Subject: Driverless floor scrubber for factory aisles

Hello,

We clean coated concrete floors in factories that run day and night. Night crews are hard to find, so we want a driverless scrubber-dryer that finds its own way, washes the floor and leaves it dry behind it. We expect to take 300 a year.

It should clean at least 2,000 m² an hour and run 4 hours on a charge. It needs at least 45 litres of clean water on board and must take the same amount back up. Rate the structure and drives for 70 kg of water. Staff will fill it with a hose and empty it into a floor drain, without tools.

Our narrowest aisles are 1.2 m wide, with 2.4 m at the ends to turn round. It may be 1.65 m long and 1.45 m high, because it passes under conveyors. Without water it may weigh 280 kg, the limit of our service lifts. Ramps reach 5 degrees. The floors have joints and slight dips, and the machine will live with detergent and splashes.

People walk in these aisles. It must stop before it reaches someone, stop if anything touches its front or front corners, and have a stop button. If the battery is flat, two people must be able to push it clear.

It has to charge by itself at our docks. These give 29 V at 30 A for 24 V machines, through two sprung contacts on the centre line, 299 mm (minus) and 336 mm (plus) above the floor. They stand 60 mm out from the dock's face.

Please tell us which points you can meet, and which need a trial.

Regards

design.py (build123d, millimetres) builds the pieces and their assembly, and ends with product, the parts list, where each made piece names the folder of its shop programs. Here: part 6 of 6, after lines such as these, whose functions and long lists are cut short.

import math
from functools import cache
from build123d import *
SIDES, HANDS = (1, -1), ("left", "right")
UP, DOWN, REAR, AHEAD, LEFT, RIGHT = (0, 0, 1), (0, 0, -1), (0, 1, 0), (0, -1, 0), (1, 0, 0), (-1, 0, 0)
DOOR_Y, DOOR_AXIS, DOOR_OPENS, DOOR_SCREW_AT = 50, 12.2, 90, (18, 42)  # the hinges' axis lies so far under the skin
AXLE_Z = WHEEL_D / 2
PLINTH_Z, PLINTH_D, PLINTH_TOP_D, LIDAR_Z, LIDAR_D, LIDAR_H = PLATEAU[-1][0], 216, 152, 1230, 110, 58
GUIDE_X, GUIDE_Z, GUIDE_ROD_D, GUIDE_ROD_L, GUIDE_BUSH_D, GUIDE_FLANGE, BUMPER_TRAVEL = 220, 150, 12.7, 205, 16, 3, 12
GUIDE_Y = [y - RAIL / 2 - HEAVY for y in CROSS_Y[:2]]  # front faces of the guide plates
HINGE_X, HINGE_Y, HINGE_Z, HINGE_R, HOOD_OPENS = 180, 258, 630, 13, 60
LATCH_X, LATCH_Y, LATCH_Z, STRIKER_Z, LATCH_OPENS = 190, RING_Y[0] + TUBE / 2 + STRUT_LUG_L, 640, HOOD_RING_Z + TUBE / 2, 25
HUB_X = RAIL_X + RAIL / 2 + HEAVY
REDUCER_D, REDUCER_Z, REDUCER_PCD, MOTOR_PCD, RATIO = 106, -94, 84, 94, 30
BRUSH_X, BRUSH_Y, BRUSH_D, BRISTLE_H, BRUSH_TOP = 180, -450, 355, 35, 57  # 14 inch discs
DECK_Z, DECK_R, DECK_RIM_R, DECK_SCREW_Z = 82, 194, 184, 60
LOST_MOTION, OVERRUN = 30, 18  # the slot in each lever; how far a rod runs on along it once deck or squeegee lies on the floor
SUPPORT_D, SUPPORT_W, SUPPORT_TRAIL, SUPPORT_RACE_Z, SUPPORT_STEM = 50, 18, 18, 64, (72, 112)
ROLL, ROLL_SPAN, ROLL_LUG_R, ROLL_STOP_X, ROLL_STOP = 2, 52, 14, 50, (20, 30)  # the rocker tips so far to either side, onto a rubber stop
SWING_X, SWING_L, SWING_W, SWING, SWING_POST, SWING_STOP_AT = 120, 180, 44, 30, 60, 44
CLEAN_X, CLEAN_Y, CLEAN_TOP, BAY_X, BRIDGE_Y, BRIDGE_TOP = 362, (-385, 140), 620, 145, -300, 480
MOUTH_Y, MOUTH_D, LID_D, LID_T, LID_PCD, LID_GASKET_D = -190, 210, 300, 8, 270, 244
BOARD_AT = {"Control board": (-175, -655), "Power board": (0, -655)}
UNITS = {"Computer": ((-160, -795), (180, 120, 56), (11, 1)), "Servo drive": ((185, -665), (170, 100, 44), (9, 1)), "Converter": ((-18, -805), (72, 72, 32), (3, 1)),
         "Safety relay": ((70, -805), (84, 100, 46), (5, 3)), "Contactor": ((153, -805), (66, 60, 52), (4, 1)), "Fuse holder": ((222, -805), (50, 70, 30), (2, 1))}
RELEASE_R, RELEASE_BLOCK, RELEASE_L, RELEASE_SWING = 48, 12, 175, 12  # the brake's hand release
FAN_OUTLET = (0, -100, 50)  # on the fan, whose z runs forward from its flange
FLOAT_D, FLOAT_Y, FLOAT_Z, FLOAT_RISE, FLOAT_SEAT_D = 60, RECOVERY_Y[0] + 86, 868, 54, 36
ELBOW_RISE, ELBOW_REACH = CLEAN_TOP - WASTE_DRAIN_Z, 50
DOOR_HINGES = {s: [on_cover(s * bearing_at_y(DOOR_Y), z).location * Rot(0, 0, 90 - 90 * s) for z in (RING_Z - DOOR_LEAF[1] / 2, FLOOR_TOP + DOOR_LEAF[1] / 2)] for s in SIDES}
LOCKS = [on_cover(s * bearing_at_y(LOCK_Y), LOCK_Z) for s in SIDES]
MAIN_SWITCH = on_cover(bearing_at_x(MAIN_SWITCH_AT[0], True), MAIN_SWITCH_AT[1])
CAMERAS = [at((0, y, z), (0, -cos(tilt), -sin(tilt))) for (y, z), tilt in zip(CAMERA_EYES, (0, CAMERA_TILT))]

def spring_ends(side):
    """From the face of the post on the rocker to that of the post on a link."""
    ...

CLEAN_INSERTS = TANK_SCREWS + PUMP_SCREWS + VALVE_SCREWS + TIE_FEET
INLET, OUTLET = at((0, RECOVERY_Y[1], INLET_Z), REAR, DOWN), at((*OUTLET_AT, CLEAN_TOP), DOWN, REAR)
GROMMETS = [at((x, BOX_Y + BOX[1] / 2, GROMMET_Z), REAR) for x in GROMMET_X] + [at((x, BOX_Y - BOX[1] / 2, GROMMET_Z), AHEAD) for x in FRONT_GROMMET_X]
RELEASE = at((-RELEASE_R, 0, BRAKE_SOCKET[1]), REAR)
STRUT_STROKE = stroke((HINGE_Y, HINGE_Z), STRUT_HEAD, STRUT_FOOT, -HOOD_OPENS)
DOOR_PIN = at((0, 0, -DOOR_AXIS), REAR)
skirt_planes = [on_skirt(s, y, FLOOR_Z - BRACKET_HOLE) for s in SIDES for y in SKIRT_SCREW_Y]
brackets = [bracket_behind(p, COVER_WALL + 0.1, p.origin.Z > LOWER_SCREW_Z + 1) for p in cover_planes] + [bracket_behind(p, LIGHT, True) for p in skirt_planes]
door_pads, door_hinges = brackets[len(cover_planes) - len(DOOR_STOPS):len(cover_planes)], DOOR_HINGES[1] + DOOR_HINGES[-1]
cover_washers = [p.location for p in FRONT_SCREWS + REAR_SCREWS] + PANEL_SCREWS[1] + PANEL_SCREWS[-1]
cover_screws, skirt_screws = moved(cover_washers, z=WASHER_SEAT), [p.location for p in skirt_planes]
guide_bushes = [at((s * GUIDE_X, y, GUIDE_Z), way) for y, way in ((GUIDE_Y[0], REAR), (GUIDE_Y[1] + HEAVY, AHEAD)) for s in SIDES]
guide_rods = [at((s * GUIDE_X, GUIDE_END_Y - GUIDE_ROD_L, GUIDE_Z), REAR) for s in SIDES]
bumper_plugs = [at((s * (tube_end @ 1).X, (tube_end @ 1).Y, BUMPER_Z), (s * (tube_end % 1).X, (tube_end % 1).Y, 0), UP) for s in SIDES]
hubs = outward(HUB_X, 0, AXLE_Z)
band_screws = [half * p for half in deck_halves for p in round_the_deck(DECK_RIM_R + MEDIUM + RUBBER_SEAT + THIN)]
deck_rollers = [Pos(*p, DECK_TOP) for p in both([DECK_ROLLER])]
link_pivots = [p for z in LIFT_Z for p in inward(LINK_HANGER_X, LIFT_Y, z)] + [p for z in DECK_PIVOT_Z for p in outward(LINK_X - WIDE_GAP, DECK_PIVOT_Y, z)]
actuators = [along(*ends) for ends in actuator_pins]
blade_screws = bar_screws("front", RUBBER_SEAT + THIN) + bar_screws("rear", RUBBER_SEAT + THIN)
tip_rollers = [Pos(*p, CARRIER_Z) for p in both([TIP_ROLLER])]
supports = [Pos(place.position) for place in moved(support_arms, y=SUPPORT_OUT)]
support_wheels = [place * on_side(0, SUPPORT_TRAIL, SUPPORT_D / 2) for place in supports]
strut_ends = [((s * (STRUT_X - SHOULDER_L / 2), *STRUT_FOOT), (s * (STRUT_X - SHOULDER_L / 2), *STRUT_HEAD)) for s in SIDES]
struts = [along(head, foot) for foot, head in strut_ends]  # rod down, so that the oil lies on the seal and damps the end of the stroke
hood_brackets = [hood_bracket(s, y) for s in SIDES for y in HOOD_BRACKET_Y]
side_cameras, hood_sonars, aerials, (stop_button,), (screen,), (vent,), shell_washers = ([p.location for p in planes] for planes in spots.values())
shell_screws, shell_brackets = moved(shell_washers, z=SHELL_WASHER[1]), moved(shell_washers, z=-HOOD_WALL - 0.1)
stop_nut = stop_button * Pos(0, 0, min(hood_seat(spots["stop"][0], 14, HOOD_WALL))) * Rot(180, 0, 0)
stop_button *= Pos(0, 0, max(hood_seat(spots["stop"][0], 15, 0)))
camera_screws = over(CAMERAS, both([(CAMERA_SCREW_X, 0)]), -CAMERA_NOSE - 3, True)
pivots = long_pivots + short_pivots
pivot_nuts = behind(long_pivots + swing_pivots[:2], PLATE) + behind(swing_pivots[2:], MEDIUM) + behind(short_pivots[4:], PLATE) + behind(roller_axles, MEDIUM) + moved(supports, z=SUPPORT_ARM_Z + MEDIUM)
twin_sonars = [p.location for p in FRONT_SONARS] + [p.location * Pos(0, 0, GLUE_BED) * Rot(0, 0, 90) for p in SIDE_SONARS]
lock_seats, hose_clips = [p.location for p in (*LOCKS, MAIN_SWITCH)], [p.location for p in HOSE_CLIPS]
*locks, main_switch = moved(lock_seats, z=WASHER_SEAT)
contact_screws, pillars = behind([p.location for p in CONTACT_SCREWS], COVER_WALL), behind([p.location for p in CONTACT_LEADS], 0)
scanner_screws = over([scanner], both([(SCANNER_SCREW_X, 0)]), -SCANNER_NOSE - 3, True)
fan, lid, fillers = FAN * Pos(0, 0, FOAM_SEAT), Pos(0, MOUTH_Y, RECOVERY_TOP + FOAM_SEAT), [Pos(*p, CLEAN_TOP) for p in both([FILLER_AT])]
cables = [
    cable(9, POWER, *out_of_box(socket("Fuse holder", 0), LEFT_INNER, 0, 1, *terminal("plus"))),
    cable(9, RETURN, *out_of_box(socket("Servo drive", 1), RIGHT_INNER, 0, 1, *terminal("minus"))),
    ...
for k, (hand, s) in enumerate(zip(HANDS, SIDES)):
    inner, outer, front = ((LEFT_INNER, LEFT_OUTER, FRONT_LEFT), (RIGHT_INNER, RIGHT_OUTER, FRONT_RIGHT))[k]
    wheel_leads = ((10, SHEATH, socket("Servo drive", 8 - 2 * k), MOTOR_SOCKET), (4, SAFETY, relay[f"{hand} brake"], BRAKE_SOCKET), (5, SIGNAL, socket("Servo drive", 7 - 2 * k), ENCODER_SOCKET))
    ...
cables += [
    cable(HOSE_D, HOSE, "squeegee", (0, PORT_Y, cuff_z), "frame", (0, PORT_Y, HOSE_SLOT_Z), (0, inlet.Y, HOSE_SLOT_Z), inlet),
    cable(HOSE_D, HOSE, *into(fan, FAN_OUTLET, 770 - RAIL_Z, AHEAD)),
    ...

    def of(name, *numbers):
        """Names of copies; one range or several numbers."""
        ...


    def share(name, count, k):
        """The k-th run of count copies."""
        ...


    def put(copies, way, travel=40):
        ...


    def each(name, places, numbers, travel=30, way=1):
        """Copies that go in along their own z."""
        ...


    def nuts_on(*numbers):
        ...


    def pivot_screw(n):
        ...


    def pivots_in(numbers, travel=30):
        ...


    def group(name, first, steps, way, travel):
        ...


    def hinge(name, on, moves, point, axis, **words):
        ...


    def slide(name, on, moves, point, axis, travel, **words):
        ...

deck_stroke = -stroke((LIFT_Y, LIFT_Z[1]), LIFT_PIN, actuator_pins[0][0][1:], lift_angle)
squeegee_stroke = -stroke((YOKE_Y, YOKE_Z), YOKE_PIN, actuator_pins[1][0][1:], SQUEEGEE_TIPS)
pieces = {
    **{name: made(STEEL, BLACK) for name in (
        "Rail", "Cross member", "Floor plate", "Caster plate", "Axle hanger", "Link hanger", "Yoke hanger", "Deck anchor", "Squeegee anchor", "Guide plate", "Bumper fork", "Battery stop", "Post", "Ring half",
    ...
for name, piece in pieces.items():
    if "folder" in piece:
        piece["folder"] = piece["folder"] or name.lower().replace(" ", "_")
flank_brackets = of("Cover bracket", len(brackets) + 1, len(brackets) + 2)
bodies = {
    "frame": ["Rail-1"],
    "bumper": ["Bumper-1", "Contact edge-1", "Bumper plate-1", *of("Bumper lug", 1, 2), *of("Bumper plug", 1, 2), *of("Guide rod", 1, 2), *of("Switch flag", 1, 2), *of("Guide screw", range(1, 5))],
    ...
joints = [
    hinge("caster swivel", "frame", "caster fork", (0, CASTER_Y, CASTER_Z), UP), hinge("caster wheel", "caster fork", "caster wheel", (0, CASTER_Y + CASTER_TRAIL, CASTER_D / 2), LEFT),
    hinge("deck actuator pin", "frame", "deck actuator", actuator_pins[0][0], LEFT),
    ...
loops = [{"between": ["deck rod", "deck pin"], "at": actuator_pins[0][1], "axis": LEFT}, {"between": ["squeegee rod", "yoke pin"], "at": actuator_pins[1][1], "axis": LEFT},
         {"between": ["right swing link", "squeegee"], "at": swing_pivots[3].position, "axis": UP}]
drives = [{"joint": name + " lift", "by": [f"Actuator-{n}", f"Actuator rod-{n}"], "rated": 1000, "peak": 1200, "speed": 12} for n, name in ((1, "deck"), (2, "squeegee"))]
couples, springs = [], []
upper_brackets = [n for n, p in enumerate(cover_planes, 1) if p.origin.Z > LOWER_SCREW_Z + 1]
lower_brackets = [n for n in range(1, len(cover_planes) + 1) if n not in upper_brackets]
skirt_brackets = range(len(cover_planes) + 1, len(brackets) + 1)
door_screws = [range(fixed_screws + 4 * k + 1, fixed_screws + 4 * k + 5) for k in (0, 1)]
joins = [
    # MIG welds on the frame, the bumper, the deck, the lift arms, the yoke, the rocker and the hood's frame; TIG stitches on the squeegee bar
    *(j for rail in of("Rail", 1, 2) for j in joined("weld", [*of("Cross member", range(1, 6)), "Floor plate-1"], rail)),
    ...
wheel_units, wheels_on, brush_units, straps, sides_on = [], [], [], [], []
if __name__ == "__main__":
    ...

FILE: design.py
    for k, (hand, s) in enumerate(zip(HANDS, SIDES)):
        n, out, back = k + 1, (s, 0, 0), (-s, 0, 0)
        bodies |= {
            f"{hand} wheel": [*(f"{name}-{n}" for name in ("Axle", "Seal sleeve", "Reducer output", "Wheel key", "Wheel", "Tyre", "End washer", "Hub screw", "Hub cap", "Cap ring")), f"Wheel key-{n + 2}", *share("Bearing inner ring", 2, k)],
            f"{hand} rotor": [f"{name}-{n}" for name in ("Motor rotor", "Sun gear", "Brake disc", "Encoder disc")],
            f"{hand} brush": [*(f"{name}-{n}" for name in ("Brush shaft", "Shaft key", "Brush hub", "Brush", "Brush plate")), *(f"{name}-{n + 2}" for name in ("End washer", "Hub screw")), *share("Grooved pin", 3, k), *share("Magnet", 3, k)],
            f"{hand} lower link": [f"Lower link-{n}", *of("Pivot bush", n, n + 4)], f"{hand} swing link": [f"Swing link-{n}", f"Spring post-{n + 2}", *of("Pivot bush", n + 12, n + 14)],
            f"{hand} deck roller": [f"Deck roller-{n}"], f"{hand} tip roller": [f"Tip roller-{n}"], f"{hand} support fork": [f"Support fork-{n}"], f"{hand} support wheel": [f"Support wheel-{n}"],
            f"{hand} door": [f"{hand.title()} panel-1", f"{hand.title()} grip-1", f"Twin sonar-{n + 2}", *(f"{name}-{n}" for name in ("Lock", "Lock gasket", "Lock nut")), *share("Door leaf", 2, k),
                             *of("Cover washer", door_screws[k]), *of("Cover screw", door_screws[k])],
            f"{hand} brake release": [f"Brake release-{n}", f"Release handle-{n}"],
            f"{hand} strut": [f"Strut tube-{n}"], f"{hand} strut rod": [f"Strut rod-{n}"], f"{hand} lock": [f"{name}-{n}" for name in ("Lock plug", "Lock tongue", "Tongue screw")]}
        joints += [
            hinge(f"{hand} wheel", "frame", f"{hand} wheel", hubs[k].position, LEFT), hinge(f"{hand} rotor", "frame", f"{hand} rotor", (s * (HUB_X + REDUCER_Z), 0, AXLE_Z), LEFT),
            hinge(f"{hand} brush", "deck", f"{hand} brush", (s * BRUSH_X, BRUSH_Y, DECK_Z), (0, 0, -s)), hinge(f"{hand} lower link", "frame", f"{hand} lower link", link_pivots[k].position, LEFT),
            hinge(f"{hand} deck roller", "deck", f"{hand} deck roller", deck_rollers[k].position, UP), hinge(f"{hand} tip roller", "squeegee", f"{hand} tip roller", tip_rollers[k].position, UP),
            hinge(f"{hand} support swivel", "squeegee", f"{hand} support fork", (supports[k] * Pos(0, 0, SUPPORT_RACE_Z)).position, UP),
            hinge(f"{hand} support wheel", f"{hand} support fork", f"{hand} support wheel", support_wheels[k].position, LEFT), hinge(f"{hand} strut pin", "frame", f"{hand} strut rod", strut_ends[k][0], LEFT),
            slide(f"{hand} strut", f"{hand} strut rod", f"{hand} strut", strut_ends[k][1], -struts[k].z_axis.direction, [0, STRUT_STROKE]),
            hinge(f"{hand} brake release", "frame", f"{hand} brake release", (hubs[k] * RELEASE).position, (0, 0, s), range=[0, RELEASE_SWING], holds_by=[f"Brake body-{n}", f"Brake release-{n}"]),
            hinge(f"{hand} door", "frame", f"{hand} door", (DOOR_HINGES[s][0] * DOOR_PIN).position, (0, 0, s), range=[0, DOOR_OPENS], after={f"{hand} lock": 90}, holds_by="hand"),
            hinge(f"{hand} lock", f"{hand} door", f"{hand} lock", locks[k].position, LOCKS[k].z_dir * s, range=[0, 90], holds_by=[f"Lock-{n}", f"Lock plug-{n}"])]
        loops += [{"between": [f"{hand} lower link", "deck"], "at": link_pivots[k + 4].position, "axis": LEFT}, {"between": [f"{hand} strut", "hood"], "at": strut_ends[k][1], "axis": LEFT}]
        couples += [{"follows": f"{hand} rotor", "drive": f"{hand} wheel", "ratio": RATIO, "between": [f"Sun gear-{n}", f"Reducer output-{n}"], "unit": True}]
        drives += [{"joint": f"{hand} wheel", "by": [f"Motor stator-{n}", f"Motor rotor-{n}"], "rated": 52, "peak": 104, "speed": 400, "brake": True},
                   {"joint": f"{hand} brush", "by": [f"Brush gearmotor-{n}", f"Brush shaft-{n}"], "rated": 16, "peak": 30, "speed": 1200}]
        springs += [{"copy": f"Bumper spring-{n}", "from": ["bumper", guide_rods[k].position], "to": ["frame", (s * GUIDE_X, GUIDE_Y[0] - GUIDE_FLANGE, GUIDE_Z)]},
                    {"copy": f"Centring spring-{n}", "from": ["rocker", spring_ends(s)[0]], "to": [f"{hand} swing link", spring_ends(s)[1]]}]
        axle = group(f"{hand} axle", f"Axle-{n}", [put([f"Bearing {ring} ring-{2 * k + i}" for ring in ("inner", "outer")], way, 90) for i, way in ((1, back), (2, out))] + [put(f"Wheel key-{n + 2}", AHEAD, 15)], back, 120)
        wheel_units += group(f"{hand} wheel unit", f"Axle housing-{n}", [
            *axle, put(f"Shaft seal-{n}", out, 60), put(f"Seal sleeve-{n}", out, 60), put([f"{name}-{n}" for name in ("Reducer case", "Reducer output", "Sun gear")], back, 60), put(share("Reducer screw", 4, k), out),
            put([f"Motor stator-{n}", f"Motor rotor-{n}"], back), put(share("Motor screw", 4, k), back, 20), put([f"Brake {name}-{n}" for name in ("body", "disc", "release")], back, 70), put(share("Brake screw", 3, k), back, 50),
            put([f"Encoder body-{n}", f"Encoder disc-{n}"], back), put(share("Encoder screw", 2, k), back, 12)], out, 300) + [put(share("Flange screw", 4, k), out), put(f"Release handle-{n}", REAR, 200)]
        tyre_on = {"put": [f"Tyre-{n}"], "in_place": "poured"}  # it is pressed and vulcanised onto the wheel
        wheels_on += [put(f"Wheel key-{n}", AHEAD, 15), *group(f"{hand} wheel", f"Wheel-{n}", [tyre_on], out, 90), put(f"End washer-{n}", out), put(f"Hub screw-{n}", out),
                      *group(f"{hand} hub cap", f"Hub cap-{n}", [put(f"Cap ring-{n}", back, 15)], out, 40)]
        straps += group(f"strap {n}", f"Battery strap-{n}", [put(of("Large clinch nut", n, n + 2), UP, 15), put(f"Strap pad-{n}", DOWN)], UP, 340)
        brush_units += [put([f"Brush gearmotor-{n}", f"Brush shaft-{n}"], UP, 60), put(share("Gearmotor screw", 4, k), DOWN), put(f"Shaft key-{n}", LEFT, 15),
                        *group(f"{hand} brush hub", f"Brush hub-{n}", [put(share("Grooved pin", 3, k), DOWN), put(share("Magnet", 3, k), DOWN)], DOWN, 50), put(f"End washer-{n + 2}", DOWN), put(f"Hub screw-{n + 2}", DOWN)]
        normal = skirt_planes[3 * k].z_dir
        sides_on += [*group(f"{hand} skirt", f"Side skirt-{n}", [put(f"Flap-{n}", -normal), put(f"Flap strip-{n}", -normal), put(share("Flap screw", 3, k), normal)], out, 80),
                     *group(f"{hand} panel", f"{hand.title()} panel-1", [
                         put(f"{hand.title()} grip-1", back), *each("Twin sonar", twin_sonars, [n + 2]), *each("Lock gasket", lock_seats, [n]),
                         put([f"Lock-{n}", f"Lock plug-{n}"], LOCKS[k].z_dir), *(each(name, locks, [n], way=-1)[0] for name in ("Lock nut", "Lock tongue", "Tongue screw"))], out, 80)]

    # The frame stands on trestles until the wheels are on. The axles go into warmed housings, and the struts are fitted with the hood open, which the steps leave out
    order = [
        {"put": ["Rail-1"]}, put(of("Cross member", range(1, 6)), RIGHT), put("Rail-2", RIGHT), put("Caster plate-1", DOWN), put([*of("Axle hanger", 1, 2), *of("Link hanger", 1, 2), *of("Guide plate", range(1, 5))], DOWN, 60),
        put([*of("Yoke hanger", 1, 2), *of("Bumper fork", 1, 2), *of("Bumper stop", 1, 2)], DOWN, 60), put(of("Squeegee anchor", 1, 2), REAR), put("Floor plate-1", UP), put(of("Cover bracket", skirt_brackets), DOWN),
        put([*of("Deck anchor", 1, 2), *of("Box stand", 1, 2), *of("Battery stop", 1, 2), *of("Post", range(1, 7)), *of("Cover bracket", *lower_brackets)], UP), put("Ring half-1", UP), put("Ring half-2", UP),
        *each("Cover bracket", brackets, upper_brackets, 70), put([*of("Hinge lug", 1, 2), *of("Strut lug", 1, 2), "Latch plate-1"], UP),
        *(put([f"Door hinge-{n}", f"Door leaf-{n}"], place.z_axis.direction, 60) for n, place in enumerate(door_hinges, 1)), *each("Door pad", door_pads, range(1, 9), 15),
        put([*of("Hood buffer", 1, 2), *of("Grommet", 1, 2, 3), *of("Lead grommet", 1, 2)], UP), put(of("Large clinch nut", range(5, 9)), DOWN, 15),
        *each("Guide bush", guide_bushes, range(1, 5), 15, -1), *each("Pivot bush", pivots, (9, 10), 15, -1), put(of("Bumper switch", 1, 2), AHEAD, 20), put(of("Thin nut", 1, 2), AHEAD),
        put(of("Cliff sensor", 1, 2), DOWN), put(of("Cliff nut", 1, 2), UP),
        put("Battery-1", UP, 340), *straps, put(of("Strap screw", range(1, 5)), DOWN),
        *group("clean tank", "Clean tank-1", [
            *each("Tank insert", CLEAN_INSERTS, range(1, 13)), put("Strainer-1", AHEAD), put("Drain barb-1", REAR), put(of("Filler neck", 1, 2), UP),
            put(["Level switch-1", "Level seal-1"], AHEAD, 70), put(["Pump-1", "Water valve-1"], AHEAD), put(of("Tank screw", range(5, 11)), AHEAD)], UP, 380), put(of("Tank screw", range(1, 5)), DOWN),
        *wheel_units, put(["Actuator-2", "Actuator rod-2"], DOWN, 280), put("Clevis pin-3", RIGHT, 45), put("Pin clip-3", AHEAD, 15),
        *group("lift arms", "Lift tube-1", [put("Lift lever-1", LEFT, 270), put("Lift lever-2", RIGHT, 270), put("Lift arm-1", LEFT), put("Lift arm-2", RIGHT), *each("Pivot bush", pivots, (3, 4, 7, 8), 15, -1)], DOWN, 200),
        *(step for n in (1, 2) for step in group(f"{HANDS[n - 1]} lower link", f"Lower link-{n}", each("Pivot bush", pivots, (n, n + 4), 15, -1), DOWN, 60)), *pivots_in(range(1, 5)),
        *group("deck", "Deck plate-1", [
            put(of("Deck rim", 1, 2), DOWN), put(of("Deck lug", 1, 2), UP), put(of("Deck skirt", 1, 2), DOWN, 60), put(of("Deck band", 1, 2), DOWN, 80), *each("Band screw", band_screws, range(1, 11), 15),
            put(of("Nozzle", 1, 2), UP), put(of("Thin nut", 3, 4), DOWN, 20), *brush_units, put(of("Deck roller", 1, 2), UP), put(of("Roller axle", 1, 2), UP, 50), *nuts_on(24, 25)], DOWN, 240),
        *pivots_in(range(5, 9), 25), put(["Actuator-1", "Actuator rod-1"], UP, 60), put(of("Clevis pin", 1, 2), RIGHT, 45), put(of("Pin clip", 1, 2), AHEAD, 15),
        *group("squeegee linkage", "Rocker-1", [
            put(of("Rocker lug", 1, 2), UP), put([*of("Grooved pin", 7, 8), *of("Rocker stop", 1, 2), *of("Thrust disc", 1, 2)], UP),
            *(step for n in (1, 2) for step in group(f"{HANDS[n - 1]} swing link", f"Swing link-{n}", [put(of("Pivot bush", n + 12, n + 14), DOWN, 15), put(f"Spring post-{n + 2}", UP)], UP, 40)),
            put("Carrier-1", DOWN), *pivots_in(range(13, 17)),
            *group("yoke", "Yoke-1", [put(of("Yoke lever", 1, 2), UP), put(of("Yoke lug", 1, 2), DOWN), *each("Pivot bush", pivots, (17, 18), 15, -1)], UP, 50),
            put(pivot_screw(17), REAR), put(pivot_screw(18), AHEAD), *({"put": of("Pivot nut", n), "path": [[0, -10 * s, 0], [27, 0, 0], [0, -80, 0]]} for n, s in zip((17, 18), SIDES)),
            put(of("Spring post", 1, 2), UP), put(of("Centring spring", 1, 2), UP)], DOWN, 220), *pivots_in((9, 10)),
        {"put": ["Clevis pin-4"], "path": [[-45, 0, 0], [0, 0, -90], [0, 240, 0]]}, {"put": ["Pin clip-4"], "path": [[0, -15, 0], [20, 0, 0], [0, 0, -90], [0, 240, 0]]},
        put(["Caster top-1", "Caster fork-1", "Caster wheel-1"], DOWN, 240), put(of("Caster screw", range(1, 5)), DOWN, 240),
        put(of("Guide rod", 1, 2), AHEAD, 210), put(of("Bumper spring", 1, 2), AHEAD),
        *group("bumper", "Bumper-1", [put("Bumper plate-1", UP), put(of("Bumper lug", 1, 2), DOWN), *each("Bumper plug", bumper_plugs, (1, 2)), put("Contact edge-1", AHEAD, 380)], AHEAD, 300),
        put(of("Guide screw", 1, 2), AHEAD, 20), put(of("Switch flag", 1, 2), REAR), put(of("Guide screw", 3, 4), REAR, 25),

        *group("electronics", "Electronics box-1", [
            put([*of("Standoff", range(1, 13)), *of("Small clinch nut", range(1, 13))], DOWN), put(of("Small clinch nut", 13, 14), RIGHT, 15), put(of("Small clinch nut", 15, 16), LEFT, 15),
            *each("Cable entry", GROMMETS, range(1, 7), 15), put([name + "-1" for name in (*UNITS, *BOARD_AT)], UP, 170),
            put([*of("Board screw", range(1, 13)), *of("Unit screw", range(1, 13))], UP)], UP, 220), put(of("Box screw", range(1, 5)), UP), *group("box lid", "Box lid-1", [put("Box gasket-1", DOWN)], UP, 60),
        put(of("Unit screw", 15, 16), LEFT, 15), put(of("Unit screw", 17, 18), RIGHT, 15),
        *group("recovery tank", "Recovery tank-1", [
            put(["Inlet elbow-1", *of("Tank insert", 13, 14)], REAR), put("Outlet elbow-1", DOWN), put(of("Gasket boss", range(1, 5)), AHEAD), put(of("Gasket boss", 5, 6, 7), UP), put(["Level switch-2", "Level seal-2"], AHEAD, 70),
            {"put": ["Float cage-1", "Float-1"], "path": [[0, 150, 0], [0, 0, 200]]}, {"put": ["Debris basket-1"], "path": [[0, -145, 0], [0, 0, 160]]},
            *group("fan", "Fan-1", [put("Fan gasket-1", REAR)], AHEAD, 40), put(of("Tank screw", range(15, 19)), AHEAD),
            *group("tank lid", "Tank lid-1", [put("Lid gasket-1", DOWN)], UP, 40), put(of("Lid knob", 1, 2, 3), UP)], UP, 140),
        put(of("Tank bracket", 1, 2), UP), put(of("Tank screw", 11, 12), UP), put(of("Tank screw", 13, 14), REAR),
        *group("hood frame", "Ring half-3", [
            put("Ring half-4", RIGHT), put("Hoop-1", UP), put(["Mast plate-1", *of("Hood lug", range(1, 5))], UP), put([*of("Hinge arm", 1, 2), *of("Strut lug", 3, 4, 5)], REAR), *each("Pivot bush", pivots, (11, 12), 15, -1),
            put(flank_brackets, DOWN), put(["Strut tube-1", "Strut rod-1"], RIGHT), put(["Strut tube-2", "Strut rod-2"], LEFT), *pivots_in((21, 22, 23)), put("Sensor hub-1", UP), put(of("Unit screw", 13, 14), UP),
            *group("turret", ["Lidar-1", "Lidar window-1"], [put(of("Lidar post", range(1, 5)), DOWN)], UP, 90), put(of("Post screw", range(1, 5)), DOWN)], UP, 450),
        *pivots_in((11, 12, 19, 20)), put(["Latch-1", "Latch hook-1"], REAR, 60), put(of("Latch screw", 1, 2), RIGHT), put(of("Filler cap", 1, 2), UP, 60),
        # The latch holds the hood's frame shut. The shell comes with its brackets bonded and cured, stands on the four lugs, and is screwed from below and through each flank.
        *group("hood", "Hood-1", [
            *(step for n, place in enumerate(hood_brackets, 1) for step in group(f"hood bracket {n}", f"Hood bracket-{n}", [put(f"Large clinch nut-{n + 8}", UP, 15)], -place.x_axis.direction, 60)),
            *group("hatch", "Hatch-1", [
                put("Camera cradle-1", REAR, 120), put("Depth camera-2", REAR, 120), *each("Sensor screw", scanner_screws + camera_screws, (5, 6), 15),
                *each("Depth camera", CAMERAS, [1], 45, -1), *each("Sensor screw", scanner_screws + camera_screws, (3, 4), 15)], REAR, 140),
            *each("Side camera", side_cameras, (1, 2)), *each("Hood sonar", hood_sonars, (1, 2)), *each("Aerial", aerials, (1, 2)), *each("Screen", [screen], [1]), *each("Vent fan", [vent], [1], 45),
            *each("Stop button", [stop_button], [1], 50), *each("Stop nut", [stop_nut], [1], 45)], UP, 660),
        *({"put": share("Hood screw", 2, k), "path": [[0, 0, -55], [80 * s, 0, 0]]} for k, s in enumerate(SIDES)),
        *each("Shell washer", shell_washers, (1, 2), 15), *each("Shell screw", shell_screws, (1, 2), 15), put("Plinth-1", UP, 140), *sides_on,
        *group("front cover", "Front cover-1", [
            put("Light strip-1", AHEAD), put("Bezel-1", REAR), put("Scanner-1", REAR), put(of("Sensor screw", 1, 2), REAR), *each("Twin sonar", twin_sonars, (1, 2)), put("Docking eye-1", AHEAD),
            put(of("Charging contact", 1, 2), AHEAD), *each("Contact screw", contact_screws, range(1, 5)),
            *(step for name in ("Terminal pillar", "Ring lug", "Terminal screw") for step in each(name, pillars, (1, 2)))], AHEAD, 260),
        # The hoses hang free on their tanks, and pass through the rear cover's slots with their ends.
        *group("rear cover", "Rear cover-1", [
            *each("Hose clip", hose_clips, (1, 2)), *each("Clip nut", hose_clips, (1, 2), 15, -1), put("Lock gasket-3", MAIN_SWITCH.z_dir), put("Main switch-1", MAIN_SWITCH.z_dir), put("Lock nut-3", -MAIN_SWITCH.z_dir)], REAR, 200),
        *each("Cover washer", cover_washers, range(1, len(cover_washers) + 1), 15), *each("Cover screw", cover_screws, range(1, len(cover_screws) + 1), 15),
        *each("Skirt screw", skirt_screws, range(1, len(skirt_screws) + 1), 15), *each("Sight hose end", hose_clips, [1], 60), *each("Drain hose end", hose_clips[1:], [1], 60),
        *wheels_on, *(put([f"Brush-{n}", f"Brush plate-{n}"], DOWN, 60) for n in (1, 2)),
        *group("squeegee bar", "Squeegee plate-1", [
            put(of("Knob nut", 1, 2), DOWN), put(["Front wall-1", "Rear wall-1"], DOWN), put(["Suction port-1", *of("Support arm", 1, 2)], UP), put("Front blade-1", AHEAD), put("Rear blade-1", REAR), put("Front band-1", AHEAD), put("Rear band-1", REAR),
            *each("Blade screw", blade_screws, range(1, len(blade_screws) + 1), 15), put("Hose cuff-1", UP), put(of("Tip roller", 1, 2), UP), put(of("Roller axle", 3, 4), UP, 45), *nuts_on(26, 27),
            *(put([f"Support {name}-{n}" for name in ("stem", "fork", "wheel")], DOWN, 120) for n in (1, 2)), *each("Pivot nut", pivot_nuts, (28, 29), 25)], REAR, 200),
        put(of("Squeegee knob", 1, 2), UP, 25),
    ]

    def run_out(travel):
        """Both rods run on along their slots, while deck and squeegee stay on the floor."""
        return {"deck lift": -travel, "squeegee lift": -travel, "deck float.slide": travel, "squeegee float.slide": round(travel / actuators[1].z_axis.direction.Y, 2)}

    lifted = run_out(0) | {"deck lift": deck_stroke, "squeegee lift": squeegee_stroke}
    product = {
        "name": "Autonomous floor scrubber", "yearly": 300, "pieces": pieces, "bodies": bodies, "joins": joins, "joints": joints, "loops": loops, "couples": couples, "drives": drives, "springs": springs,
        "stops": [{"joint": "bumper", "at": 0, "between": ["Switch flag-1", "Guide bush-3"]}, {"joint": "bumper", "at": BUMPER_TRAVEL, "between": ["Bumper plate-1", "Bumper stop-1"]},
                  {"joint": "squeegee swing", "at": SWING, "between": ["Swing link-1", "Grooved pin-7"]}, {"joint": "squeegee swing", "at": -SWING, "between": ["Swing link-2", "Grooved pin-8"]},
                  {"joint": "squeegee roll", "at": -ROLL, "between": ["Rocker stop-1", "Yoke-1"]}, {"joint": "squeegee roll", "at": ROLL, "between": ["Rocker stop-2", "Yoke-1"]},
                  *({"joint": f"{hand} door", "at": end, "between": [f"{hand.title()} panel-1", stop]} for k, hand in enumerate(HANDS)
                    for end, stop in ((0, f"Door pad-{4 * k + 1}"), (DOOR_OPENS, f"Door hinge-{2 * k + 1}"))),
                  {"joint": "hood", "at": 0, "between": ["Ring half-3", "Hood buffer-1"]}, {"joint": "hood", "at": HOOD_OPENS, "between": ["Strut rod-1", "Strut tube-1"]},
                  *({"joint": name + " float.slide", "at": end, "between": [pin, lever]} for end in (0, LOST_MOTION)
                    for name, pin, lever in (("deck", "Clevis pin-2", "Lift lever-1"), ("squeegee", "Clevis pin-4", "Yoke lever-1")))],
        "rolls": {"along": AHEAD, "wheels": [["left wheel", "Tyre-1"], ["right wheel", "Tyre-2"], ["caster wheel", "Caster wheel-1"]]},
        "cables": cables, "order": order,
        # The payload is the water. It passes from one tank to the other, and each is rated for all of it.
        "tools": [{"on": "Recovery tank-1", "at": (0, MOUTH_Y, CLEAN_TOP), "payload_kg": 70}],
        "carries": [{"on": ["Clean tank-1"], "newtons": 690}],
        "show": [
            {"move": lifted, "seconds": 0.8}, {"move": {"roll": 300}, "seconds": 0.8},
            {"move": {"left brush": 360, "right brush": 360, **run_out(0)}, "seconds": 0.8},
            {"move": {"roll": 1000, "left brush": 1800, "right brush": 1800, "squeegee swing": 15, **run_out(OVERRUN)}, "seconds": 1.2, "steady": True},
            {"move": {"roll": 1700, "left brush": 3240, "right brush": 3240, "squeegee swing": 0, **run_out(0)}, "seconds": 1.2, "steady": True},
            {"move": lifted, "seconds": 0.8}, {"move": {"hood latch": LATCH_OPENS, "left lock": 90}, "seconds": 0.3}, {"move": {"hood": HOOD_OPENS, "left door": DOOR_OPENS / 2}, "seconds": 1.2}],
        # Watts are the mean while scrubbing: 2 x 270 for the brushes under the deck's 35 kg, 500 for the fan, 140 to drive and 170 for the rest. Eight cells of 3.2 V and 230 Ah hold 5890 Wh.
        "spec": {"grams": 230000, "volts": 24, "watts": 1350, "run_hours": 4, "size": [None, None, LIDAR_Z + LIDAR_H],
                 "flows": [{"of": "air", "bar": 0.16, "in": (INLET * Pos(ELBOW_REACH - 5, 0, ELBOW_RISE)).position, "out": (fan * Pos(FAN_OUTLET) * Pos(0, 5, 0)).position,
                            "open": {"float": 0}, "shut": {"float": FLOAT_RISE}, "bore": 20}]},
    }
